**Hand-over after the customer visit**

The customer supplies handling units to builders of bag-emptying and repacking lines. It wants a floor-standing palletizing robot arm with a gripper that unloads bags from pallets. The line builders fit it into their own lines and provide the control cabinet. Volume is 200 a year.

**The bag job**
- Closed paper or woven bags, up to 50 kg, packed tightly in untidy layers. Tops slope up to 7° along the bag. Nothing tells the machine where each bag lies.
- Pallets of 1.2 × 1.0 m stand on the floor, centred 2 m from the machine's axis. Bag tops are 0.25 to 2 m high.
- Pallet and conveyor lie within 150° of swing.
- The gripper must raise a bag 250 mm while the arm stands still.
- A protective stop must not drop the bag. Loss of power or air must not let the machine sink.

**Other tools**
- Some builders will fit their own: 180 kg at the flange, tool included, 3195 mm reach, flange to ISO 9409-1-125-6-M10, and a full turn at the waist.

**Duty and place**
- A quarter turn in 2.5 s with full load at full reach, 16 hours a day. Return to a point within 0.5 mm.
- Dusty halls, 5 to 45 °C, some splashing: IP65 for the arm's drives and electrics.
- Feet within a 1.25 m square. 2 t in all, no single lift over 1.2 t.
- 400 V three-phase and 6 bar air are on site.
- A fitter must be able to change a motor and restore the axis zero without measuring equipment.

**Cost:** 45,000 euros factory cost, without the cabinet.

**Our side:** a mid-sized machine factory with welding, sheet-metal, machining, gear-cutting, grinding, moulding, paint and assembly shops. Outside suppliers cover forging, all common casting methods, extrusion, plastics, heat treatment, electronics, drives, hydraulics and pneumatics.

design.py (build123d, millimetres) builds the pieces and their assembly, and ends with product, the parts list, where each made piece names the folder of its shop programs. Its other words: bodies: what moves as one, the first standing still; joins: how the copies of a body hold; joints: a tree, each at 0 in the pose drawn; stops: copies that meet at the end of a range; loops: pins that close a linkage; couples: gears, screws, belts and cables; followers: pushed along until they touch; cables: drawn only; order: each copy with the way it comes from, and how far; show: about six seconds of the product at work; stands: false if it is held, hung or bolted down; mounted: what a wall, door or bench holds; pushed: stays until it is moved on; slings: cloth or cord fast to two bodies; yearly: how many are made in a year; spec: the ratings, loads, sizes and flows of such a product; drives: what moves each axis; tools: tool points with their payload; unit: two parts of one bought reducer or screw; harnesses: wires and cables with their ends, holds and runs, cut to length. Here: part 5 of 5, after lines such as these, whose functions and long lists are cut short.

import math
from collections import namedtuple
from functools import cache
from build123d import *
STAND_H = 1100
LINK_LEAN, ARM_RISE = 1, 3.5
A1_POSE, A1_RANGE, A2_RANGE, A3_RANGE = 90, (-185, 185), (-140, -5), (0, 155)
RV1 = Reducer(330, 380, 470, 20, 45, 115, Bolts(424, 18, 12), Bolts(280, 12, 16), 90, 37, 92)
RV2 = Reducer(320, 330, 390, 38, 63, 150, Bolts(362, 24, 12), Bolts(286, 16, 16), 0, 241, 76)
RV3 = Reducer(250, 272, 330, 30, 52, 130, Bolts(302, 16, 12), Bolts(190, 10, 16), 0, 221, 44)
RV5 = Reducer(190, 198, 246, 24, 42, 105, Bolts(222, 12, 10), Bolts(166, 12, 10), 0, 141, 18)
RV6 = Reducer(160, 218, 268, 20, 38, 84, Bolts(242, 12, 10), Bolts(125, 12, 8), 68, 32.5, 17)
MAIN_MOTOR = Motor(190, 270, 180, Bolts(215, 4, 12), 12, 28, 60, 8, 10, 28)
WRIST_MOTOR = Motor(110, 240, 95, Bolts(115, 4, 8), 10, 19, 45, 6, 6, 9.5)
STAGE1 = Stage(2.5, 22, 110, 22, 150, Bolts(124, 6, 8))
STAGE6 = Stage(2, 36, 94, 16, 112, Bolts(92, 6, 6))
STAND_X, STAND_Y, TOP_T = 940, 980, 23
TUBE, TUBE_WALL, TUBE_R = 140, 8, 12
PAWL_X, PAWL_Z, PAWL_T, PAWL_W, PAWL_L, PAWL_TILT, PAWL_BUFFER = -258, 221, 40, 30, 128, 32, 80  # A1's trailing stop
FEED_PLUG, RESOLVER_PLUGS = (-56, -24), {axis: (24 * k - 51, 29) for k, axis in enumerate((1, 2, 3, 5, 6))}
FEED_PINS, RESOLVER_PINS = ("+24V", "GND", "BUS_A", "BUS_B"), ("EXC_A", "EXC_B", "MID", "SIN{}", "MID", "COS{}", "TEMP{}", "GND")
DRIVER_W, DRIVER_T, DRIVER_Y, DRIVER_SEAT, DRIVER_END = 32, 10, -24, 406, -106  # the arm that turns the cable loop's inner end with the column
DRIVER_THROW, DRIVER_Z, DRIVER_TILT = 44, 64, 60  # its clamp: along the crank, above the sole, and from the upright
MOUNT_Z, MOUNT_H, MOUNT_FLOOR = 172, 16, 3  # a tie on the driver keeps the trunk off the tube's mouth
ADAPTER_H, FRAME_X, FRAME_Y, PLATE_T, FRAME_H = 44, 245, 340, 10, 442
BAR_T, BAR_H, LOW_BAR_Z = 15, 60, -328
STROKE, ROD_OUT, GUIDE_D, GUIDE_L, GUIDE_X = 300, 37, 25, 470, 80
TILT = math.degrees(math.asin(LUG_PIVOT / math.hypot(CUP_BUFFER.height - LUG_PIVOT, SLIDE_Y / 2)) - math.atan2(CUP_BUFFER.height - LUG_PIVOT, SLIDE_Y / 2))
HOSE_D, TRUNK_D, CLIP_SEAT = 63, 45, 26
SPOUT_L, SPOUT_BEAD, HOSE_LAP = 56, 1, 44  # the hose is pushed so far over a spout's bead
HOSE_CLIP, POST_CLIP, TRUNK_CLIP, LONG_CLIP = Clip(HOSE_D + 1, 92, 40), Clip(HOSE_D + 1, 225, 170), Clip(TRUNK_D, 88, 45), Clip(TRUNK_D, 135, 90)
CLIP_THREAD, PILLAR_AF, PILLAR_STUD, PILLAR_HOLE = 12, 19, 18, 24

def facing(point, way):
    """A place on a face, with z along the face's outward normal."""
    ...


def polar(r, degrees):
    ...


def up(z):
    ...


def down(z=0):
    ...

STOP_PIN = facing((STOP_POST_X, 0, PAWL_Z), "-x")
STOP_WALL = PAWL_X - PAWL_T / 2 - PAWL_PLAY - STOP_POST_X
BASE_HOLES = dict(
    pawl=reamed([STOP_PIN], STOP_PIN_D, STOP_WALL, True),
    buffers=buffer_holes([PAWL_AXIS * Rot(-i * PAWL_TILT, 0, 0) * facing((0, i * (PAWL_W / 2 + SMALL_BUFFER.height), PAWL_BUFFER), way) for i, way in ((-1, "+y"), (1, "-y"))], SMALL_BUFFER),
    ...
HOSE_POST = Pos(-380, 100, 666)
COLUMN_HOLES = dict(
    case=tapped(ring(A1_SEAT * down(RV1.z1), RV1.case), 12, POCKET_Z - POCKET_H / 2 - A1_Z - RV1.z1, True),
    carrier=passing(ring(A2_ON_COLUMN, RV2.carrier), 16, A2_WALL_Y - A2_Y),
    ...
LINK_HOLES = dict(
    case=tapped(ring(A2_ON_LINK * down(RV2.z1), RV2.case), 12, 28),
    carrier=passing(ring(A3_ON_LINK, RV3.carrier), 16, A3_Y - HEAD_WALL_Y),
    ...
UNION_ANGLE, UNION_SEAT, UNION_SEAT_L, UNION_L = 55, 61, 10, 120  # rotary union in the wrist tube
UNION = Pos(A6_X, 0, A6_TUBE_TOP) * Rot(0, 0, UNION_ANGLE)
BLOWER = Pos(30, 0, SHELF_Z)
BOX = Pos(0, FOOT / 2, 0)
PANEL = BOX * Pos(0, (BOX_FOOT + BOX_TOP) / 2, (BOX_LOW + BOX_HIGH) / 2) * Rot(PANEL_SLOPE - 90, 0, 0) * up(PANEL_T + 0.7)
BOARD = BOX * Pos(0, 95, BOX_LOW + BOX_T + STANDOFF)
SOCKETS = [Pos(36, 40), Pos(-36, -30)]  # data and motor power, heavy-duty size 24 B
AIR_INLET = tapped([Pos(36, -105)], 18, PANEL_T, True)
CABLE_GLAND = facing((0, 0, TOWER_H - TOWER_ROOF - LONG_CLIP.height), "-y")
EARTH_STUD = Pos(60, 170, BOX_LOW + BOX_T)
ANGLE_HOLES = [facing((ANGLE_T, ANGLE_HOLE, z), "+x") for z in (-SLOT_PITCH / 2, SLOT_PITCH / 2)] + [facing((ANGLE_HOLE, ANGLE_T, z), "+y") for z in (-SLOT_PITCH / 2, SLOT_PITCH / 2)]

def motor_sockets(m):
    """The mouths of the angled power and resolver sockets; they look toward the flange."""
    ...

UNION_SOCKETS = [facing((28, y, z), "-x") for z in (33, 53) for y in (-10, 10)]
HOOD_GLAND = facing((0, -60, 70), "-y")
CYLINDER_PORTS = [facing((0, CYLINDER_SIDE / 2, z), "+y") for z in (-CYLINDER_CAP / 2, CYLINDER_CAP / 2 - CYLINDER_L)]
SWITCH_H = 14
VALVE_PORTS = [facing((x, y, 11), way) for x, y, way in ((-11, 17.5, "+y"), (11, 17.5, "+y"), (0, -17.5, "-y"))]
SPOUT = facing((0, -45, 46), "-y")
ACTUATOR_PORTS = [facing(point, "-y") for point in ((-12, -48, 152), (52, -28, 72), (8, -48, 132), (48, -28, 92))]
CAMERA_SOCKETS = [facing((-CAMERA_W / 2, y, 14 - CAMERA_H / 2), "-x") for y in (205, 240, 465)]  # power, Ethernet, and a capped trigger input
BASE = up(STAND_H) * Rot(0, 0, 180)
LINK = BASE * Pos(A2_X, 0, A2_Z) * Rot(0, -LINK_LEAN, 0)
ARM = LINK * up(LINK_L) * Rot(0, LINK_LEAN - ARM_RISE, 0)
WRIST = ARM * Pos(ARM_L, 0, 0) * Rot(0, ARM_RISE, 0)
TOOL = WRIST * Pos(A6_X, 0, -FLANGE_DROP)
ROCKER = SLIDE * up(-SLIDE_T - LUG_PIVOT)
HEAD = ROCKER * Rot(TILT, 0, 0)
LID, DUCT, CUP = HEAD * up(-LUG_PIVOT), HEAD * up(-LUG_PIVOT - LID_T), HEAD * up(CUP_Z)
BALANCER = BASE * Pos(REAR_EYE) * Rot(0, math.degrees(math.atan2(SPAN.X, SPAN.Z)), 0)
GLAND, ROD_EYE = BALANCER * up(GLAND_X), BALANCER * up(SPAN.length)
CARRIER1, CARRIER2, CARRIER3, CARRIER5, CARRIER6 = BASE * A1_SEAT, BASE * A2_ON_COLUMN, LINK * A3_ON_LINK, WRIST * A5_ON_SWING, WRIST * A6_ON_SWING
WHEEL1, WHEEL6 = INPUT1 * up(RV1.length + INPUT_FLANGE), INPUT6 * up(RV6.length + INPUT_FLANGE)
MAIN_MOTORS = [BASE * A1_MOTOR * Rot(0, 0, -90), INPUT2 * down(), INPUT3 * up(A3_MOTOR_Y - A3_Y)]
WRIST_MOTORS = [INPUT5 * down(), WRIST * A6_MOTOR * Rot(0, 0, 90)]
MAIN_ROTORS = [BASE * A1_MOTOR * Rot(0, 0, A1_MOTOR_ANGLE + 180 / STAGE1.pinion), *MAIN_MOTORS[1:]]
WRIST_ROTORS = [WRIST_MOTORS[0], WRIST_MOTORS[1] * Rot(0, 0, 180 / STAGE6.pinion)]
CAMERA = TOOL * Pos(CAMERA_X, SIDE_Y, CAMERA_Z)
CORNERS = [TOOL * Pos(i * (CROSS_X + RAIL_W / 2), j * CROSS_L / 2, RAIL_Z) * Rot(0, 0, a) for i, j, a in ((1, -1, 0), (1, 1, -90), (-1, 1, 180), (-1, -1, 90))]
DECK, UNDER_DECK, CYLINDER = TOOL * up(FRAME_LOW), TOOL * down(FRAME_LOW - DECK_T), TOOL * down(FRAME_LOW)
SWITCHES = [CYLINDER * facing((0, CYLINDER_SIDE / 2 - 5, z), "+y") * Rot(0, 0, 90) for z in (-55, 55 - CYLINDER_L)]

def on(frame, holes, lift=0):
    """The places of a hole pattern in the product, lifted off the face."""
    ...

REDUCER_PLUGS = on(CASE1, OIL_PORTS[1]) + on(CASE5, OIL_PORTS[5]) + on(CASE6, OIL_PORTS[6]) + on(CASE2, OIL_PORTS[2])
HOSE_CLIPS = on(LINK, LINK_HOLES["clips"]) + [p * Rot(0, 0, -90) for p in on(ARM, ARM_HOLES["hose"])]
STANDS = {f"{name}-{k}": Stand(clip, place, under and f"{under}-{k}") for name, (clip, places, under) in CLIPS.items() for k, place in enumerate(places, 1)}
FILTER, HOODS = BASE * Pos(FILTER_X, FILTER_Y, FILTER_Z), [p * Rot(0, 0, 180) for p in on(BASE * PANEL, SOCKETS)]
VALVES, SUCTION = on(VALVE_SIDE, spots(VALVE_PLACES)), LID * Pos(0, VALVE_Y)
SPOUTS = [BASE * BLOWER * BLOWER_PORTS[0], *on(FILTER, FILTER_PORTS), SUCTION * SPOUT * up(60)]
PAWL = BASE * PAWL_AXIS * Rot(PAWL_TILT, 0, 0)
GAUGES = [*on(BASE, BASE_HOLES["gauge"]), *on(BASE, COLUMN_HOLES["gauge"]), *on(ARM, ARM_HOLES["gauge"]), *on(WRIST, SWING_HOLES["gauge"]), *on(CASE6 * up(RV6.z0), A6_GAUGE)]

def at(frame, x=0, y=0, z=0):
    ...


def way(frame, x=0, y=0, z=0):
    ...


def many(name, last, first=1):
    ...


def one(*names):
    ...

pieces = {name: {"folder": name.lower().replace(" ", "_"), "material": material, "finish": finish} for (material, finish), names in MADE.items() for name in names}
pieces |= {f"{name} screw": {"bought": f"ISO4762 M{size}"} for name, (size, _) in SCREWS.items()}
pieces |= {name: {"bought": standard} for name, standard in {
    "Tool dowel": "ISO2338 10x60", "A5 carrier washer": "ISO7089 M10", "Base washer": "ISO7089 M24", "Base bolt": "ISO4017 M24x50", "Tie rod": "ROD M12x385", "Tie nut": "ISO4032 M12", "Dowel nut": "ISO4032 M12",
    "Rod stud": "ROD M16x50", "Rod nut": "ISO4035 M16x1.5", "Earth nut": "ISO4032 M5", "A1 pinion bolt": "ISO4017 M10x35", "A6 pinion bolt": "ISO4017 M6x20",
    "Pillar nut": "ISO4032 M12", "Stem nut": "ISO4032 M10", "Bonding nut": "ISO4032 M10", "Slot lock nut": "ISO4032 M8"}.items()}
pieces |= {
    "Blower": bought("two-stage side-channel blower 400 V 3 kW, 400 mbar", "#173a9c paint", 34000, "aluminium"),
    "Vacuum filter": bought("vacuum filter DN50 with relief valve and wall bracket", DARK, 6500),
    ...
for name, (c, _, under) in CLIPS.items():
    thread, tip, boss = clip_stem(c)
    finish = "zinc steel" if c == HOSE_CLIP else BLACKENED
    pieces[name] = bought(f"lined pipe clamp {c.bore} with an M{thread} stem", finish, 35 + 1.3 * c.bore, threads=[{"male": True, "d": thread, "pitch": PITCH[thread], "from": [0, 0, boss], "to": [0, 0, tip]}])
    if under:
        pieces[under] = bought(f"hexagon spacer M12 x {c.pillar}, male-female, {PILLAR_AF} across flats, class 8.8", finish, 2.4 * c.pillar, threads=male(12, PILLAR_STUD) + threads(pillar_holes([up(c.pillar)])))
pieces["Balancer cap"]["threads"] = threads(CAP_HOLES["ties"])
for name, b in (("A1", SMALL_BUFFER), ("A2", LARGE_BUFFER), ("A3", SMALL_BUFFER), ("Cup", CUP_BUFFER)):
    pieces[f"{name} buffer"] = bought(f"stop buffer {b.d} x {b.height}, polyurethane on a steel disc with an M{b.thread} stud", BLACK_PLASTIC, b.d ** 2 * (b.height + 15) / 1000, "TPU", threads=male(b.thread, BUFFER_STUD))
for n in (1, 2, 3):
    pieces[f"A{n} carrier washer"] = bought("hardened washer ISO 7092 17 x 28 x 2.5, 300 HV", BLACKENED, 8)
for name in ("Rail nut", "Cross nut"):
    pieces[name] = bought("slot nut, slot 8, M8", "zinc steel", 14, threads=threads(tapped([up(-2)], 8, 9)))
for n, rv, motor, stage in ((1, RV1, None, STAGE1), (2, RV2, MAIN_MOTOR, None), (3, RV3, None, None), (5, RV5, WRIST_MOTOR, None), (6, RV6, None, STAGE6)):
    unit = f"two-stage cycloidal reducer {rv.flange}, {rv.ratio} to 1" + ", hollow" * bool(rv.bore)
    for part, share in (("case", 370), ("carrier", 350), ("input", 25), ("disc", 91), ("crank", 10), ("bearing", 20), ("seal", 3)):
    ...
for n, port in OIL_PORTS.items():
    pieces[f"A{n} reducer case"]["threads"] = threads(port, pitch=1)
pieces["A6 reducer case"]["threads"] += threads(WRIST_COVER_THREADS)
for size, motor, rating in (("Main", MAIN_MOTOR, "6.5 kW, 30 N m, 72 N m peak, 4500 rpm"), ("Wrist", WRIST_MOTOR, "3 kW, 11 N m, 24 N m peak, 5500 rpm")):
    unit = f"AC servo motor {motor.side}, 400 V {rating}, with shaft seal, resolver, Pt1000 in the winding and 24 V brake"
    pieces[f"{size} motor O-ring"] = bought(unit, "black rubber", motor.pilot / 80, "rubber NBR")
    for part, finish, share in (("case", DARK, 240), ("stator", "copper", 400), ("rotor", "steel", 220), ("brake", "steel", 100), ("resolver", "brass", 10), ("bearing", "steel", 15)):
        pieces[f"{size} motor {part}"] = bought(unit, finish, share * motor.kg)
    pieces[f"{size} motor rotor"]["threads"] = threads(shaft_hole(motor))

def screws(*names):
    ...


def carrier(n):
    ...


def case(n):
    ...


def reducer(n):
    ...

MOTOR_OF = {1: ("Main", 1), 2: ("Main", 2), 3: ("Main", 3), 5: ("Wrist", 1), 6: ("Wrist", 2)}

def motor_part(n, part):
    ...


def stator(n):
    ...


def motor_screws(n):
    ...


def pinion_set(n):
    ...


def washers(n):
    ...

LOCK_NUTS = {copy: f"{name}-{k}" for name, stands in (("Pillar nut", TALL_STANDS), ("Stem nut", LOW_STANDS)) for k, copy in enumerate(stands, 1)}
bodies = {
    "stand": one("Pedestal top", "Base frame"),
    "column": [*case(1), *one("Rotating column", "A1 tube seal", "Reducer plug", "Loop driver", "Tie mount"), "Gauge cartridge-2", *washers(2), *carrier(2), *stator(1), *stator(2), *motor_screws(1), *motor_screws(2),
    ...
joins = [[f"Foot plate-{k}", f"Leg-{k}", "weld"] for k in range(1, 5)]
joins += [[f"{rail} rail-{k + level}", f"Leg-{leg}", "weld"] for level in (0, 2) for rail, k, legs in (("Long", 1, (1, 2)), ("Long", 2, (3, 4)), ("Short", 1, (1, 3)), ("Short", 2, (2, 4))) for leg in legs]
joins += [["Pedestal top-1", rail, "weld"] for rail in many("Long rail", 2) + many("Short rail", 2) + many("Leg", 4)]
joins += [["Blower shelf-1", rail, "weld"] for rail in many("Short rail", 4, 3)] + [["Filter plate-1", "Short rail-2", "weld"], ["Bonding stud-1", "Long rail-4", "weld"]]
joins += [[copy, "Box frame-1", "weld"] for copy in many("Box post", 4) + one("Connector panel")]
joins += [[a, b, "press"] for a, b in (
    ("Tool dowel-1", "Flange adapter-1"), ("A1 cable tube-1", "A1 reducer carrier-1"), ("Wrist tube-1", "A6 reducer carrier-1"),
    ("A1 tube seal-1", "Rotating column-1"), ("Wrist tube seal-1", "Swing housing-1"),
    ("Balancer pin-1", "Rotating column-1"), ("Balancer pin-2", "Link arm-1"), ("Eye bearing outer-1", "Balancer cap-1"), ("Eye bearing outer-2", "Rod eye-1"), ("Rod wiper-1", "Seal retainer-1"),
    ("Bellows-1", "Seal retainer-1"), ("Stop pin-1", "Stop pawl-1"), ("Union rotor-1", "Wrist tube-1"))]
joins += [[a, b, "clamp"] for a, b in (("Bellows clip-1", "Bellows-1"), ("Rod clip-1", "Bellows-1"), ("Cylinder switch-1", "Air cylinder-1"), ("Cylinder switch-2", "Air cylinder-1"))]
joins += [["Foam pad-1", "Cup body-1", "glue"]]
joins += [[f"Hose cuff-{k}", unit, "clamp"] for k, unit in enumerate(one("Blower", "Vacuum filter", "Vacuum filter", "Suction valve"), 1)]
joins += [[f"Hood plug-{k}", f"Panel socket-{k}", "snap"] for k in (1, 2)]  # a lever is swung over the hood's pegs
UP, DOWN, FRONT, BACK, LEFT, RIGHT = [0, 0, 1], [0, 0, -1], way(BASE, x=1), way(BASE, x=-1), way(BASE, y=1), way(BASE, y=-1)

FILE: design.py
def put(copies, source=None, travel=300):
    return {"put": [copies] if isinstance(copies, str) else copies, **({"from": source, "travel": travel} if source else {})}


def led_in(copies, *moves):
    """moves: (way, distance), from its place outward."""
    return {**put(copies), "path": [[distance * v for v in direction] for direction, distance in moves]}


def group(name, source, *steps):
    return [{"group": name, "steps": list(steps)}, put("@" + name, source)]


def screwed_in(name, places):
    return [put(f"{name}-{k}", way(place, z=1), 40) for k, place in enumerate(places, 1)]


def fit_clips(*copies, then=()):
    """Each pillar is tightened; the ring goes in with the nut on its stem. then: further moves on the way out of a closed room."""
    steps = []
    for copy in copies:
        _, place, under = STANDS[copy]
        moves = (way(place, z=1), PILLAR_STUD + 4 if then else 300), *then
        steps += [led_in(under, *moves)] if under else []
        steps += [{"group": f"{copy} with nut", "steps": [put(copy), put(LOCK_NUTS[copy], way(place, z=-1), 40)]}, led_in(f"@{copy} with nut", *moves)]
    return steps


def fit_motor(n, source, *hub):
    unit = stator(n) + [motor_part(n, "rotor")]
    steps = group(f"A{n} motor", source, put(unit), *[put(copy, [-v for v in source]) for copy in hub]) if hub else [put(unit, source)]
    return [*steps, put(motor_screws(n), source)]


def gear_unit(n, tube):
    """The tube is pressed in before the wheel goes on: the bare reducer stands on its carrier, on six anvil pins that reach through the oil windows."""
    return group(f"A{n} gear unit", DOWN, put(carrier(n) + case(n) + one(f"A{n} reducer input")), put(tube, DOWN), put(f"A{n} wheel-1", UP), put(screws(f"A{n} wheel"), UP))


ROD_WAY, CAP_WAY, LID_WAY, CUP_WAY, PANEL_WAY = way(BALANCER, z=1), way(BALANCER, z=-1), way(HEAD, z=1), way(HEAD, z=-1), way(BASE * PANEL, z=1)


def eye_bearing(k):
    return [put([f"Eye bearing inner-{k}", f"Eye bearing outer-{k}"], RIGHT), put(f"Eye circlip-{k}", RIGHT)]


arm_order = [  # the arm is built and wired on trestles, with its base open from below
    put("Rotating column-1"), put("A1 tube seal-1", DOWN), put("Balancer pin-1", RIGHT), put("Pin lock screw-1", BACK), *screwed_in("A2 buffer", on(BASE, COLUMN_HOLES["buffers"])),
    *gear_unit(1, "A1 cable tube-1"), put(screws("A1 case"), DOWN),
    *group("base", DOWN, put("Base frame-1"), *screwed_in("A1 buffer", on(BASE, BASE_HOLES["buffers"])), put("Stop pawl-1", way(PAWL, z=1)), put("Pawl shim-1", UP), put("Stop pin-1", BACK)),
    put(washers(1), DOWN), put(screws("A1 carrier"), DOWN), put("Tower plate-1", UP), put(screws("Tower"), UP),
    led_in("Loop driver-1", (LEFT, DRIVER_T / 2 - DRIVER_Y), (BACK, DRIVER_THROW / 2), (UP, 900)), put(screws("Driver"), UP), put("Tie mount-1", DOWN), put(screws("Mount"), LEFT, 40),
    *fit_clips("Trunk clip-3", then=[(DOWN, 300)]), *fit_clips("Loop clip-1"),
    *fit_clips("Trunk clip-1", then=[(UP, 600)]), *fit_clips("Trunk clip-2", "Hose post-1"), *fit_clips("Long clip-1", then=[(DOWN, 23), (LEFT, 200)]), *fit_motor(1, UP, *pinion_set(1)), put(many("Oil plug", 2), UP),
    *group("link arm", RIGHT, put("Link arm-1"), put("Balancer pin-2", RIGHT), put("Pin lock screw-2", way(LINK, x=-1)), put(reducer(2), LEFT), put(screws("A2 case"), LEFT),
           *screwed_in("A3 buffer", on(LINK, LINK_HOLES["buffers"]))),
    put(washers(2), LEFT), put(screws("A2 carrier"), LEFT), *fit_motor(2, LEFT),
    *group("forearm", LEFT, put("Forearm-1"), put(reducer(3), RIGHT), put(screws("A3 case"), RIGHT), put(reducer(5), LEFT), put(screws("A5 case"), LEFT),
           put("Forearm cover-1", way(ARM, z=1)), put(screws("Forearm cover"), way(ARM, x=-1)), *fit_clips("Conduit clip-3")),
    put(washers(3), RIGHT), put(screws("A3 carrier"), RIGHT), put("Zero vane-1", RIGHT), put(screws("Vane"), way(LINK, x=1)),
    put("Elbow cover-1", RIGHT), put(screws("Elbow cover"), RIGHT), *fit_clips("Elbow clip-1", "Long clip-2"), put(many("Oil plug", 8, 7), LEFT),
    *group("A3 motor", LEFT, put(stator(3) + [motor_part(3, "rotor")]), put("A3 coupling-1", RIGHT), put("Coupling set screw-1", way(MAIN_ROTORS[2], x=1))), put(motor_screws(3), LEFT),
    *group("wrist", LEFT, put("Swing housing-1"), put("Wrist tube seal-1", UP), *gear_unit(6, "Wrist tube-1"), put(screws("A6 case"), DOWN), put("Tool flange-1", DOWN), put(screws("A6 carrier"), DOWN),
           put("Wrist cover-1", DOWN), put(screws("Wrist cover"), DOWN), put(many("Oil plug", 4, 3), UP), *fit_clips("Conduit clip-4"), *fit_motor(6, UP, *pinion_set(6)),
           put(one("Union stator", "Union rotor"), UP), put(screws("Union"), UP)),
    put(washers(5), LEFT), put(screws("A5 carrier"), LEFT), *fit_motor(5, LEFT),
    *group("counterbalance", RIGHT, put("Balancer cap-1"), *eye_bearing(1), put("Balancer barrel-1", ROD_WAY), put(many("Tie rod", 4), ROD_WAY),
           *group("piston", ROD_WAY, put("Balancer piston-1"), put("Piston seal-1", CAP_WAY), put("Piston wiper-1", CAP_WAY), put("Piston guide ring-1", ROD_WAY),
                  put("Balancer rod-1", ROD_WAY), put("Piston washer-1", CAP_WAY), put("Piston screw-1", CAP_WAY)),
           *[put(copies, ROD_WAY) for copies in ("Barrel O-ring-1", "Balancer gland-1", many("Tie nut", 4), "Rod seal-1", "Back-up ring-1", "Seal retainer-1", screws("Retainer"), "Rod wiper-1")],
           *group("bellows", ROD_WAY, put("Bellows-1"), put("Bellows clip-1", CAP_WAY), put("Rod clip-1", ROD_WAY)), put("Rod stud-1", ROD_WAY), put("Rod eye-1", ROD_WAY),
           *eye_bearing(2), put("Pressure gauge-1", RIGHT), put(many("Accumulator", 2), CAP_WAY), put(["Burst plug-1", *many("Grease nipple", 2)], way(GLAND, x=-1)), put(one("Filling valve", "Breather"), way(GLAND, x=1))),
    put(many("Pin washer", 2), RIGHT), put(screws("Pin"), RIGHT), put(many("Oil plug", 6, 5), RIGHT), *fit_clips("Elbow clip-2", *many("Conduit clip", 2), *many("Hose clip", 4)),
    *screwed_in("Gauge cartridge", GAUGES), *screwed_in("Reducer plug", REDUCER_PLUGS),
    *group("connector box", LEFT, put("Box frame-1"), put(many("Box post", 4), FRONT), put("Connector panel-1", PANEL_WAY), put("Cable gland-1", RIGHT), put("Gland nut-1", LEFT, 40)), put(screws("Box"), LEFT, 100),
    put(many("Standoff", 6) + screws("Earth"), UP, 100), put("Earth nut-1", DOWN, 30), put("Resolver board-1", FRONT), put(screws("Board"), UP, 100),
    put(many("Panel socket", 2) + one("Air inlet"), PANEL_WAY), put(screws("Socket"), PANEL_WAY), put("Cable tray-1", DOWN), put(many("Tray washer", 4), DOWN), put(screws("Tray"), DOWN),
    *[put(copies, source) for k, source in ((1, FRONT), (2, BACK)) for copies in (f"Box gasket-{k}", f"Box side-{k}", many("Box side screw", 4 * k, 4 * k - 3))]]
order = [
    put(many("Foot plate", 4)), put(many("Leg", 4), UP), put(many("Long rail", 4, 3), UP), put(many("Short rail", 4, 3), UP), led_in("Blower shelf-1", (DOWN, 20), (LEFT, STAND_Y)),
    put(many("Long rail", 2), UP), put(many("Short rail", 2), UP), put("Filter plate-1", LEFT), put("Bonding stud-1", FRONT), put("Pedestal top-1", UP), put("Bonding nut-1", FRONT),
    put(one("Base dowel", "Diamond dowel"), UP), put(many("Dowel nut", 2), DOWN),
    led_in("Blower-1", (UP, TUBE + 2), (FRONT, STAND_X)), put(screws("Blower"), UP), put("Vacuum filter-1", LEFT), put(screws("Filter"), LEFT),
    *group("arm", UP, *arm_order), *[led_in(many(name, 8)[k::2], (UP, 70), (out, STAND_Y)) for name in ("Base washer", "Base bolt") for k, out in enumerate((RIGHT, LEFT))],
    put(many("Hood plug", 2), PANEL_WAY),
    *group("adapter", DOWN, put("Flange adapter-1"), put("Tool dowel-1", UP)),
    *group("gripper head", DOWN, put("Head plate-1"), put(many("Top bar", 2), DOWN), put(screws("Head plate"), UP)), put(screws("Tool"), DOWN),
    put("Camera plate-1", LEFT), put(many("Low bar", 2), RIGHT), put(many("Bar screw", 8), LEFT), put("Camera-1", LEFT), put(screws("Camera"), RIGHT),
    *group("rail frame", DOWN, put("Cylinder plate-1"), put(one("Air cylinder", "Air cylinder rod"), UP), put(many("Cylinder switch", 2), RIGHT), put(screws("Cylinder") + many("Ball bush", 2), DOWN),
           put(many("Bush spacer", 2), UP), put(screws("Ball bush"), DOWN), put(many("Ball bush", 4, 3), UP), put(screws("Upper bush"), UP),
           put(many("Cross profile", 2), UP), put(many("Cross nut", 12), LEFT), put(screws("Cylinder plate"), DOWN), put(many("Gripper rail", 2), UP), put(many("Rail nut", 16), FRONT), put(many("Corner angle", 4), UP),
           put("Rail nut-17", BACK), *group("slot screw", DOWN, put(screws("Slot")), put("Slot lock nut-1", UP, 40)),
           *[put(many("Angle screw", 2 * k + 2, 2 * k + 1), way(CORNERS[k // 2] * ANGLE_HOLES[2 * (k % 2)], z=1), 100) for k in range(8)]),
    put(many("Rail screw", 4), LEFT), *group("valve plate", RIGHT, put("Valve plate-1"), *fit_clips("Branch clip-2")),
    put(many("Bar screw", 16, 9) + many("Rail screw", 8, 5), RIGHT), *fit_clips("Branch clip-1"), put(one("Solenoid valve", "Pilot valve"), RIGHT), put(screws("Solenoid"), RIGHT),
    *group("slide", DOWN, put("Slide plate-1"), put(many("Hanger", 2) + many("Cup buffer", 2), DOWN), put(screws("Hanger"), UP), put(many("Guide rod", 2), UP), put(screws("Guide"), DOWN)), put("Rod nut-1", DOWN), put("Rod nut-2", DOWN),
    *group("suction head", DOWN, put("Duct lid-1"), put(many("Ear", 2), LID_WAY), put(screws("Ear"), CUP_WAY), put("Suction duct-1", CUP_WAY), put(screws("Lid"), LID_WAY),
           put("End plate-1", way(HEAD, y=-1)), put(many("End screw", 2) + one("Relief valve"), way(HEAD, y=-1)), put("End cap-1", way(HEAD, y=1)), put(many("End screw", 4, 3), way(HEAD, y=1)),
           put(one("Suction valve", "Suction valve actuator"), LID_WAY), put(screws("Suction valve"), LID_WAY),
           *[put(copies, CUP_WAY) for copies in ("Cup body-1", screws("Cup"), "Cup screen-1", screws("Screen"), "Foam pad-1")]),
    *[put(f"Hose cuff-{k}", way(spout, z=1), 60) for k, spout in enumerate(SPOUTS, 1)], put("Pivot screw-1", BACK), put("Pivot screw-2", FRONT)]


def hinge(name, fixed, moves, frame, axis, span=None, **more):
    return {"name": name, "type": "hinge", "on": fixed, "moves": moves, "at": at(frame), "axis": axis, **({"range": span} if span else {}), **more}


def from_pose(low, high, pose):
    return [low - pose, high - pose]


def level(a1, a2, a3, a6, cup, seconds):
    """A move in which A5 keeps the flange level."""
    return {"move": {"A1": a1, "A2": a2, "A3": a3, "A5": -a2 - a3, "A6": a6, "cup slide": cup}, "seconds": seconds}


# ---------------------------------------------------------------- wiring
# The cabinet holds the amplifiers, the fuses and the two-channel stop circuit, which takes the torque off the drives and closes the brakes.
# 400 V   five servo amplifiers -> X30 -> motors, at their full continuous torque: A1, A2, A3 21 A on 6 mm2 (51 A peak); A5, A6 9.8 A on 1.5 mm2 (22 A peak).
#         With all fifteen loaded in one bundle, the PTFE cores bear 23.7 and 10 A; the floor cable's plain cores have 10 and 4 mm2.
#         A Pt1000 in each winding stops a drive that runs hot.
# 24 V    five brake outputs -> X30 -> brakes, 1.2 A each, on two cores of each motor cable
# 24 V    logic supply, fused 1 A -> X31 -> resolver board J1; J2 to J6 excite and read the five resolvers and the Pt1000s; RS-485 leads back
# 24 V    camera supply, fused 4 A, and Ethernet -> X31 -> rotary union in A6 -> camera, 2.5 A
# 24 V    cell supply, fused 1 A: four PLC outputs -> X31 -> union -> valve coils, 0.13 A each; three PLC inputs <- vacuum and cylinder switches
# 6 bar   filter-regulator at the cabinet -> air inlet -> union -> slide valve and pilot-air valve. Without air or 24 V, the cylinder's check valves hold the slide where it is.
# 400 V   contactor, 6.5 A -> blower, which runs on through a protective stop
def clamps(kind, *names):
    return {name: {"by": copy, "at": at(STANDS[copy].place, z=STANDS[copy].clip.height), "along": way(STANDS[copy].place, y=1)} for name, copy in zip(names, many(kind, len(names)))}


def end(copy, by, place, **more):
    return {"on": copy, "by": by, "at": at(place), "out": way(place, z=1), "row": way(place, x=1), **more}


def open_end(x, y):
    return {"by": "open", "at": at(BASE, x, y, 15 - STAND_H), "out": RIGHT}


def via(frame, *points):
    return [at(frame, *p) for p in points]


def covered(cover, *run):
    return {"via": list(run), "cover": cover}


def cable(kind, d, start, finish, *cores, first=1):
    """cores: (net, pin at the finish, colour, amps), on pins from first onward at the start."""
    return {"kind": kind, "d": d, "from": start, "to": finish, **({"cores": [[net, str(first + k), str(pin), colour, amps] for k, (net, pin, colour, amps) in enumerate(cores)]} if cores else {})}


def straight(cores):
    """The same cores, pin for pin."""
    return [(net, pin, colour, amps) for pin, (net, _, colour, amps) in enumerate(cores, 1)]


def phases(name, amps, pins, size=""):
    return list(zip((f"U{name}", f"V{name}", f"W{name}", "PE"), pins, ("brown" + size, "black" + size, "grey" + size, "green-yellow"), (amps, amps, amps, 0)))


MotorWire = namedtuple("MotorWire", "mm2 d amps floor_mm2")
MOTOR_WIRE = {"Main": MotorWire(6, 13, 21, 10), "Wrist": MotorWire(1.5, 9, 9.8, 4)}
MOTOR_PLUGS = {"m": {"by": "M23 6", "amps": 30, "mm2": 6}, "r": {"by": "M23 12"}}  # the power plugs have 2 mm crimp contacts for up to 6 mm2


def motor_cores(n, floor=False):
    """M23 power socket, 5 + PE: 1 U, 2 V, 3 the leading earth contact, 4 and 5 brake, 6 W."""
    wire = MOTOR_WIRE[MOTOR_OF[n][0]]
    return [*phases(n, wire.amps, (1, 2, 6, 3), f" {wire.floor_mm2} mm2" * floor), (f"BRAKE{n}+", 4, "red 0.75 mm2", 1.2), (f"BRAKE{n}-", 5, "blue 0.75 mm2", 1.2)]


def motor_cables(k, n):
    wire = MOTOR_WIRE[MOTOR_OF[n][0]]
    pairs = [(net.format(n), pin, colour, 0.03) for pin, (net, colour) in enumerate(zip(RESOLVER_PINS, ("white", "brown", "green", "yellow", "grey", "pink", "blue", "red")), 1)]
    return [cable(f"6x{wire.mm2} PTFE screened robot cable", wire.d, "x30", f"m{n}", *motor_cores(n), first=6 * k + 1), cable("8x0.14 screened robot cable", 5.4, f"j{n}", f"r{n}", *pairs)]


def a_coded(**nets):
    """M8 and M12: 1 brown +24 V, 2 white, 3 blue 0 V, 4 black; each colour is given its net and amps."""
    return [(net, ("brown", "white", "blue", "black").index(colour) + 1, colour, amps) for colour, (net, amps) in nets.items()]


FEED_CORES = list(zip(FEED_PINS, (1, 2, 3, 4), ("brown", "blue", "green", "yellow"), (0.3, 0.3, 0.03, 0.03)))
CAMERA_CORES = [(net, pin, f"{colour} 0.75 mm2", amps) for net, pin, colour, amps in a_coded(brown=("+24V_CAM", 2.5), blue=("0V_CAM", 2.5))]
IO_CORES = [("+24V_IO", 1, "brown", 0.3), ("0V_IO", 2, "blue", 0.7), ("LIFT", 3, "white", 0.13), ("LOWER", 4, "green", 0.13), ("PILOT", 5, "pink", 0.13), ("SUCTION", 6, "yellow", 0.13),
            ("VACUUM", 7, "black", 0.01), ("SLIDE1", 8, "grey", 0.01), ("SLIDE2", 9, "red", 0.01)]
MOTOR_SOCKETS = dict(zip(MOTOR_OF, [on(m, motor_sockets(MAIN_MOTOR)) for m in MAIN_MOTORS] + [on(m, motor_sockets(WRIST_MOTOR)) for m in WRIST_MOTORS]))
VALVE_COPIES, COIL_R = one("Solenoid valve", "Pilot valve"), 32
MOTOR_WAYS = {  # the clamp that each motor's two cables leave, their lengths, and where they are led
    1: ("riser", (140, 185), []),
    2: ("riser", (566, 561), via(BASE, (-5, 5, 500), (-18, 35, 565), (-15, 95, 598), (35, 138, 610), (100, 125, 625), (160, 88, 640))),
    3: ("drum", (420, 370), via(ARM, (8, 50, 198), (50, 88, 140), (95, 105, 70))),
    5: ("swing", (320, 325), via(WRIST, (250, -20, -42), (215, 35, -28), (140, 48, -8))),
    6: ("swing", (265, 285), via(WRIST, (252, -15, -48), (238, 45, -50), (226, 100, -42)))}
# In the base the sleeved trunk lies in the greased tray as a flat spiral. Its outer end is clamped to the base, its inner end to the column's driver,
# which winds and unwinds it with A1; from there up the trunk turns as one with the column.
LOOP_L, LOOP_OUTER, LOOP_PITCH = 2920, 232, 42
SPIRAL = [(*polar(LOOP_OUTER - LOOP_PITCH * a / 360, 180 + a), 28) for a in range(90, 900, 30)] + [(115, 25, 38)]
COIL = [(97 + polar(COIL_R, 45 * k + 180)[0], -240 + polar(COIL_R, 45 * k + 180)[1], -290 - 3.5 * k - 10 * max(k - 36, 0)) for k in range(69)]

harnesses = [
    {"name": "Arm", "after": "Socket screw-8",
     "ends": {
         **{name: end("Connector panel-1", "heavy-duty 32", BASE * PANEL * SOCKETS[k] * down(-12), drawn=f"Panel socket-{k + 1}", amps=(10, 40)[k], keyed="coding pins", fitted_in_place=True) for k, name in enumerate(("x31", "x30"))},
         "pe": {"on": "Earth screw-1", "by": "ring M5", "at": at(BASE * BOX * EARTH_STUD), "out": BACK, "row": UP},
         **{name: {"board": "Resolver board-1", "ref": f"J{k}", "keyed": "marked with its axis"} for k, name in enumerate(["feed", *[f"j{n}" for n in MOTOR_OF]], 1)},
         **{f"{name}{n}": end(motor_part(n, "case"), place=place, keyed="by its length", **MOTOR_PLUGS[name]) for n in MOTOR_OF for name, place in zip(MOTOR_PLUGS, MOTOR_SOCKETS[n])},
         "air": end("Air inlet-1", "fitting", BASE * PANEL * AIR_INLET.places[0] * down(-18)),
         **{name: end("Union stator-1", by, place) for name, by, place in zip(("union_air", "lan", "io", "camera"), ("fitting", "M12 8", "M12 12", "M12 4"), on(WRIST * UNION, UNION_SOCKETS))}},
     "holds": {
         **clamps("Trunk clip", "riser", "column", "driver"), **clamps("Long clip", "tower", "shoulder"), **clamps("Loop clip", "tray"),
         **clamps("Elbow clip", "elbow", "arm1"), **clamps("Conduit clip", "arm2", "arm3", "drum", "swing"),
         "leg": {"tie": "Tie mount-1", "at": at(BASE, -8, DRIVER_Y + MOUNT_H + 21, MOUNT_Z), "along": way(BASE, 0, -0.25, 1)},
         "gland": {"by": "Cable gland-1", "at": at(BASE * BOX * CABLE_GLAND, z=6), "along": LEFT}},
     "runs": [
         covered("ties", "x30", 185, "gland"), covered("ties", "x31", 205, "gland"), ["air", 215, "gland"], ["gland", 47.5, "tower"],
         ["x30", 255, *via(BASE * BOX, (-36, 125, 175), (-25, 135, 110), (5, 165, 45)), "pe"], ["x31", 200, *via(BASE * BOX, (20, 130, 120), (-35, 85, 105)), "feed"],
         *[[f"j{n}", 200, *via(BASE * BOARD, (x + 3, y - 18, 70), (0.5 * x, -40, 103)), "gland"] for n, (x, y) in RESOLVER_PLUGS.items()],
         covered("sleeve", "tower", 470, *via(BASE, (-25, 245, 115), (-95, 220, 65), (-180, 180, 42), (-236, 100, 37)), "tray", LOOP_L, *via(BASE, *SPIRAL),
                 "driver", 144, "leg", 265, "riser"),
         *[[hold, length, *points, f"{name}{n}"] for n, (hold, lengths, points) in MOTOR_WAYS.items() for name, length in zip("mr", lengths)],
         covered("braid", "riser", 218, *via(BASE, (0, -14, 484), (3, -70, 508)), "column"),
         covered("conduit 36", "column", 660, *via(BASE, (55, -250, 462), (120, -345, 440), (230, -375, 455), (315, -340, 540)), "shoulder"),
         covered("conduit 36", "shoulder", 1290, *via(LINK, (0, -305, 150), (15, -310, 600), (25, -315, 1100)), "elbow"),
         covered("conduit 32", "elbow", 960, *via(LINK, (-95, -375, 1400), (-60, -400, 1500), (50, -390, 1545), (190, -310, 1510), (285, -205, 1410)), "arm1"),
         covered("conduit 21", "elbow", 610, *via(LINK, (-75, -335, 1380), (-60, -300, 1500), (-15, -190, 1565)), "drum"),
         covered("braid", "arm1", 224, "arm2", 303, "arm3"), covered("ties", "arm3", 686, *via(ARM, (1100, -215, 35), (1296, -205, 25), (1411, -160, -40)), "swing"),
         ["swing", 120, "union_air"], *[["swing", 80, name] for name in ("lan", "io", "camera")]],
     "wires": [["PE", "x30.31", "pe.1", "6 mm2 green-yellow"]],
     "cables": [
         *[c for k, n in enumerate(MOTOR_OF) for c in motor_cables(k, n)],
         cable("4x0.25 screened cable", 5.2, "x31", "feed", *FEED_CORES),
         cable("2x0.75 robot cable", 5.6, "x31", "camera", *CAMERA_CORES, first=5),
         cable("9x0.25 robot cable", 6.5, "x31", "io", *IO_CORES, first=7),
         cable("Cat6 robot cable", 6.5, "x31", "lan"),
         cable("blue PU hose 10x7", 10, "air", "union_air")]},
    {"name": "Gripper", "after": "Pivot screw-2",  # the leads of the union's rotor turn with the gripper, and each ends in a plug
     "ends": {
         "rotor": end("Union rotor-1", "lead", WRIST * UNION * down(-UNION_L)),
         **{name: end("Camera-1", by, place * up(16)) for name, by, place in zip(("camera", "lan"), ("M12 4", "M12 8"), on(CAMERA, CAMERA_SOCKETS))},
         **{f"coil{k}": end(VALVE_COPIES[k - 1], "M8 4", valve * facing((61, -14.5, 11), "-y"), keyed="by its length") for k, valve in enumerate(VALVES, 1)},
         **{f"air{k}": end(VALVE_COPIES[k - 1], "fitting", valve * VALVE_PORTS[2] * up(18)) for k, valve in enumerate(VALVES, 1)},
         **{f"switch{k}": end(f"Cylinder switch-{k}", "M8 4", place * up(SWITCH_H), keyed="by its length") for k, place in enumerate(SWITCHES, 1)},
         "suction": end("Suction valve actuator-1", "M12 4", SUCTION * facing((46, -12, 135), "-y"))},
     "holds": {
         **clamps("Branch clip", "frame", "inner"),
         **{name: {"tie": f"Low bar-{k}", "at": at(TOOL, i * (FRAME_X / 2 + 7), y, LOW_BAR_Z - 17), "along": LEFT} for name, k, i, y in (("bar", 2, 1, -120), ("rear", 1, -1, 145))}},
     "runs": [
         covered("braid", "rotor", 345, *via(TOOL, (-6, 9, -20), (12, -18, -66), (42, -70, -86), (60, -122, -135)), "inner"),
         covered("braid", "inner", 480, *via(TOOL, (85, -130, -268), (140, -130, -278), (182, -160, -225), (168, -200, -120), (120, -222, -88)), "frame"),
         ["frame", 190, *via(TOOL, (78, -208, -235), (52, -196, -265)), "coil1"], ["frame", 270, *via(TOOL, (60, -222, -250), (5, -205, -285)), "air1"],
         ["frame", 330, *via(TOOL, (82, -192, -280), (78, -190, -375), (52, -190, -402)), "coil2"], ["frame", 435, *via(TOOL, (92, -192, -280), (85, -200, -385), (15, -200, -428)), "air2"],
         covered("conduit 13", "frame", 745, *via(TOOL, (55, -260, -270), (0, -310, -430), (-15, -350, -570), (20, -365, -700)), "suction"),
         covered("braid", "frame", 265, *via(TOOL, (110, -215, -240), (140, -185, -315)), "bar"),
         covered("braid", "bar", 495, *via(TOOL, (130, -20, -368), (80, 52, -385), (-60, 52, -385), (-122, 85, -372)), "rear"),
         *[["rear", length, *via(TOOL, (-138, 240, -335), (-140, y - 55, -285), (-105, y, -230)), name] for name, length, y in (("camera", 355, 375), ("lan", 385, 410))],
         ["bar", 245, *via(TOOL, (128, -80, -378), (80, -100, -392), (25, -115, -420)), "switch1"], ["bar", 320, *via(TOOL, (128, -72, -295), (70, -75, -255), (15, -112, -190)), "switch2"]],
     "cables": [
         cable("2x0.75 robot cable", 5.6, "rotor", "camera", *CAMERA_CORES),
         cable("3x0.25 robot cable", 4.4, "rotor", "coil1", *a_coded(white=("LOWER", 0.13), blue=("0V_IO", 0.13), black=("LIFT", 0.13)), first=3),
         cable("2x0.25 robot cable", 4.2, "rotor", "coil2", *a_coded(blue=("0V_IO", 0.13), black=("PILOT", 0.13)), first=6),
         *[cable("3x0.14 robot cable", 3.5, "rotor", f"switch{k}", *a_coded(brown=("+24V_IO", 0.02), blue=("0V_IO", 0.02), black=(f"SLIDE{k}", 0.01)), first=5 + 3 * k) for k in (1, 2)],
         cable("4x0.25 robot cable", 4.8, "rotor", "suction", *a_coded(brown=("+24V_IO", 0.2), white=("SUCTION", 0.13), blue=("0V_IO", 0.2), black=("VACUUM", 0.01)), first=14),
         cable("Cat6 robot cable", 6.5, "rotor", "lan"),
         *[cable("blue PU hose 8x5", 8, "rotor", f"air{k}") for k in (1, 2)]]},
    *[{"name": name, "ends": {side: end("Suction valve actuator-1", "fitting", SUCTION * place) for side, place in zip(("actuator", "block"), ACTUATOR_PORTS[2 * k:])},
       "runs": [["actuator", length, *via(SUCTION, point), "block"]], "cables": [cable("blue PU hose 6x4", 6, "actuator", "block")]}
      for k, (name, length, point) in enumerate((("Opening hose", 195, (10, -105, 118)), ("Shutting hose", 110, (25, -75, 106))))],
    *[{"name": name, "ends": {"valve": end("Solenoid valve-1", "fitting", VALVES[0] * VALVE_PORTS[k] * up(18)), "cylinder": end("Air cylinder-1", "fitting", CYLINDER * CYLINDER_PORTS[k] * up(18))},
       "runs": [["valve", length, *via(TOOL, *points), "cylinder"]], "cables": [cable("blue PU hose 8x5", 8, "valve", "cylinder")]} for k, (name, length, points) in enumerate((
           ("Lift hose", 800, ((-75, -197, -105), (-125, -200, -170), (-175, -200, -290), (-260, -185, -345), (-235, -115, -392), (-110, -100, -396), (-40, -108, -435))),
           ("Lowering hose", 620, ((10, -197, -90), (92, -202, -72), (185, -165, -130), (160, -100, -200), (75, -92, -195), (15, -105, -140)))))],
    *[{"name": name, "ends": {"plug": end(f"Panel socket-{k + 1}", "heavy-duty 32", HOODS[k] * HOOD_GLAND * up(24), drawn=f"Hood plug-{k + 1}", amps=(10, 40)[k], keyed="coding pins"), "cabinet": open_end(x, 1150)},
       "runs": [["plug", 1450, *via(BASE, *points, (x, 830, -600), (x, 880, -950), (x, 1010, -1078)), "cabinet"]], "cables": lines} for k, (name, x, points, lines) in enumerate((
           ("Data cable", 20, [(36, 735, -150)], [cable("15x0.25 screened cable", 10, "plug", "cabinet", *straight(FEED_CORES + CAMERA_CORES + IO_CORES)), cable("Cat6 cable", 6.5, "plug", "cabinet")]),
           ("Motor cable", -60, [(-40, 730, -100)], [cable("31x6 screened hybrid cable", 34, "plug", "cabinet", *straight([c for n in MOTOR_OF for c in motor_cores(n, floor=True)] + [("PE", 31, "green-yellow", 0)]))])))],
    {"name": "Air supply", "ends": {"inlet": end("Air inlet-1", "fitting", BASE * PANEL * AIR_INLET.places[0] * up(22)), "cabinet": open_end(70, 1150)},
     "runs": [["inlet", 1735, *via(BASE, (45, 650, 275), (70, 730, 100), (75, 770, -200), (70, 830, -600), (70, 880, -950), (70, 1010, -1078)), "cabinet"]], "cables": [cable("black PU hose 10x7", 10, "cabinet", "inlet")]},
    {"name": "Blower cable", "ends": {"blower": end("Blower-1", "lead", BASE * BLOWER * facing((0, 20, 250), "+y")), "cabinet": open_end(-140, 1150)},
     "runs": [["blower", 1570, *via(BASE, (0, 250, -410), (-70, 470, -420), (-120, 610, -590), (-140, 740, -930), (-140, 950, -1070)), "cabinet"]], "cables": [cable("4x1.5 cable", 9, "cabinet", "blower", *phases("", 6.5, (1, 2, 3, 4)))]}]


def led(body, frame, *points):
    return [[body, at(frame, *p)] for p in points]


def held(body, place, height=0, **direction):
    return [body, at(place, z=height), way(place, **direction)]


def lapped(body, spout, outward):
    """The hose's end, pushed over a spout."""
    return [held(body, spout, height, z=outward) for height in (-HOSE_LAP, 12)[::outward]]


# The wire-reinforced suction hose: blower, filter, post, four clamps, valve. A slack loop of 1.95 m hangs between filter and post.
# It runs outside the arm, so the controller's safe axis monitoring holds A1 and A6 to a quarter turn each way while it is on.
# It and the coiled hose are drawn along their ways, not cut to length
cables = [{"d": HOSE_D, "finish": "#dcc9b4 rubber", "through": through} for through in (
    [*lapped("stand", SPOUTS[0], 1), *led("stand", BASE, (105, 400, -425), (185, 585, -455)), *lapped("stand", SPOUTS[1], -1)],
    [*lapped("stand", SPOUTS[2], 1), *led("stand", BASE, (190, 770, 195), (-90, 950, 270)), *led("column", BASE, (-490, 780, 460), (-480, 460, 785)),
     held("column", BASE * HOSE_POST, POST_CLIP.height, y=-1), *led("column", BASE, (-400, -110, 835), (-390, -330, 690), (-250, -420, 490), (0, -460, 400)), *led("link arm", BASE, (250, -475, 520)),
     *[held("link arm", clip, HOSE_CLIP.height, y=1) for clip in HOSE_CLIPS[:2]], *led("link arm", BASE, (205, -520, 2034)), *led("forearm", BASE, (270, -505, 2170), (470, -425, 2195)),
     *[held("forearm", clip, HOSE_CLIP.height, y=1) for clip in HOSE_CLIPS[2:]], *led("forearm", BASE, (1601, -395, 1950), (1681, -715, 1705)),
     *led("suction head", BASE, (1631, -875, 1305), (1706, -745, 935)), *lapped("suction head", SPOUTS[3], -1)])]
# The coiled air hose, from the pilot valve to the suction valve.
cables.append({"d": 8, "finish": "#e0301e plastic", "through": [
    held("gripper", VALVES[1] * VALVE_PORTS[1], 18, z=1), *led("gripper", TOOL, (0, -200, -250), (45, -215, -262), *COIL), held("suction head", SUCTION * facing((60, 0, 45), "+x"), z=-1)]})


product = {
    "name": "Five-axis bag depalletizing arm on a pedestal, with vacuum gripper",
    "yearly": 200,

    "pieces": pieces,
    "bodies": bodies,
    "joins": joins,
    "joints": [
        hinge("A1", "stand", "column", CARRIER1 * up(50), UP, from_pose(*A1_RANGE, A1_POSE)),
        hinge("trailing stop", "stand", "pawl", BASE * STOP_PIN * up(-STOP_WALL / 2), FRONT, [-2 * PAWL_TILT, 0], holds_by="load"),
        hinge("A2", "column", "link arm", CARRIER2 * up(80), LEFT, from_pose(*A2_RANGE, -90 - LINK_LEAN)),
        hinge("A3", "link arm", "forearm", CARRIER3 * up(70), LEFT, from_pose(*A3_RANGE, 90 + LINK_LEAN - ARM_RISE)),
        hinge("A5", "forearm", "wrist", CARRIER5 * up(55), LEFT, from_pose(-125, 95, ARM_RISE)),
        hinge("A6", "wrist", "gripper", CARRIER6 * up(45), UP, [-350, 350]),
        {"name": "cup slide", "type": "slide", "on": "gripper", "moves": "slide", "at": at(DECK), "axis": UP, "range": [0, STROKE]},
        hinge("cup tilt", "slide", "suction head", ROCKER, FRONT, [-2 * TILT, 0], holds_by="load"),
        hinge("balancer swing", "column", "balancer", BALANCER, LEFT, [-14.5, 16]),
        {"name": "balancer stroke", "type": "slide", "on": "balancer", "moves": "balancer rod", "at": at(GLAND), "axis": ROD_WAY, "range": [-2, 245]},
        hinge("A1 input", "column", "A1 input", WHEEL1, UP),
        hinge("A6 input", "wrist", "A6 input", WHEEL6, UP),
        *[hinge(f"A{n} rotor", body, f"A{n} rotor", place, axis) for n, body, axis, place in
          zip(MOTOR_OF, ("column", "column", "forearm", "wrist", "wrist"), (UP, LEFT, LEFT, LEFT, UP), MAIN_ROTORS + WRIST_ROTORS)]],
    "loops": [{"between": ["balancer rod", "link arm"], "at": at(ROD_EYE), "axis": LEFT}],
    "stops": [{"joint": "cup slide", "at": end, "between": ["Air cylinder rod-1", "Air cylinder-1"]} for end in (0, STROKE)] +
             [{"joint": "cup tilt", "at": end, "between": ["Duct lid-1", f"Cup buffer-{k}"]} for k, end in ((1, -2 * TILT), (2, 0))] +
             [{"joint": "trailing stop", "at": end, "between": ["Stop pawl-1", f"A1 buffer-{k}"]} for k, end in ((1, 0), (2, -2 * PAWL_TILT))],
    "followers": [{"joint": "trailing stop", "between": ["Stop pawl-1", "Rotating column-1"], "pushed": True}],
    "slings": [["Bellows-1", "balancer", "balancer rod"]],
    "couples": [
        *[{"follows": f"A{n} {shaft}", "drive": f"A{n}", "ratio": ratio, "between": [f"A{n} reducer input-1", f"A{n} reducer case-1"], "unit": True} for n, shaft, ratio in
          ((1, "input", -RV1.ratio), (2, "rotor", 1 - RV2.ratio), (3, "rotor", -RV3.ratio), (5, "rotor", RV5.ratio - 1))],
        {"follows": "A6 input", "drive": "A6", "ratio": RV6.ratio, "between": ["A6 reducer input-1", "A6 reducer carrier-1"], "unit": True},
        *[{"follows": f"A{n} rotor", "drive": f"A{n} input", "ratio": -stage.wheel / stage.pinion, "between": [f"A{n} pinion-1", f"A{n} wheel-1"]} for n, stage in ((1, STAGE1), (6, STAGE6))]],
    # Continuous motor torque (to about 2100 rpm; above that the power limits it) x ratio x 0.85 for the gearing's losses;
    # the amplifier limits A6's peak. The counterbalance's share at A2 comes on top.
    "drives": [
        *[{"joint": f"A{n}", "by": [motor_part(n, "stator"), motor_part(n, "rotor")], "rated": rated, "peak": peak, "speed": speed, "brake": True} for n, rated, peak, speed in
          ((1, 4700, 11300, 137), (2, 6100, 14600, 111), (3, 5600, 13500, 119), (5, 1300, 2850, 225), (6, 790, 1000, 321))],
        {"joint": "cup slide", "by": ["Air cylinder-1", "Air cylinder rod-1"], "rated": 690, "peak": 990, "speed": 500}],
    "tools": [{"on": "Tool flange-1", "at": at(TOOL), "payload_kg": 180}],  # the gripper is part of this load
    "harnesses": harnesses,
    "cables": cables,
    "order": order,
    "show": [level(-20, 22, 28, 20, STROKE, 1.5), level(-20, 22, 28, 20, 0, 0.6), level(-20, 22, 28, 20, STROKE, 0.6), level(5, 5, 8, 0, STROKE, 1),
             level(50, 30, -8, -35, STROKE, 1.3), level(50, 30, -8, -35, 0, 0.6), level(0, 0, 0, 0, 0, 1.4)],
    "stands": False,
    "mounted": many("Foot plate", 4),
    # 1020 kg for the arm; the pedestal with its blower (600 kg) and the gripper (60 kg) are estimates.
    "spec": {"grams": 1680000, "volts": 400, "mates": [["Tool flange-1", "PCD 125"]],
             "loads": [{"on": "Tool flange-1", "newtons": 1770, "way": DOWN}, {"on": "Cup body-1", "newtons": 490, "way": DOWN}, {"in": "Balancer barrel-1", "bar": 400}],
             "flows": [{"of": "air", "bar": 0.4, "in": at(CUP, z=-5), "out": at(SUCTION * SPOUT, z=55), "bore": 30}]}}
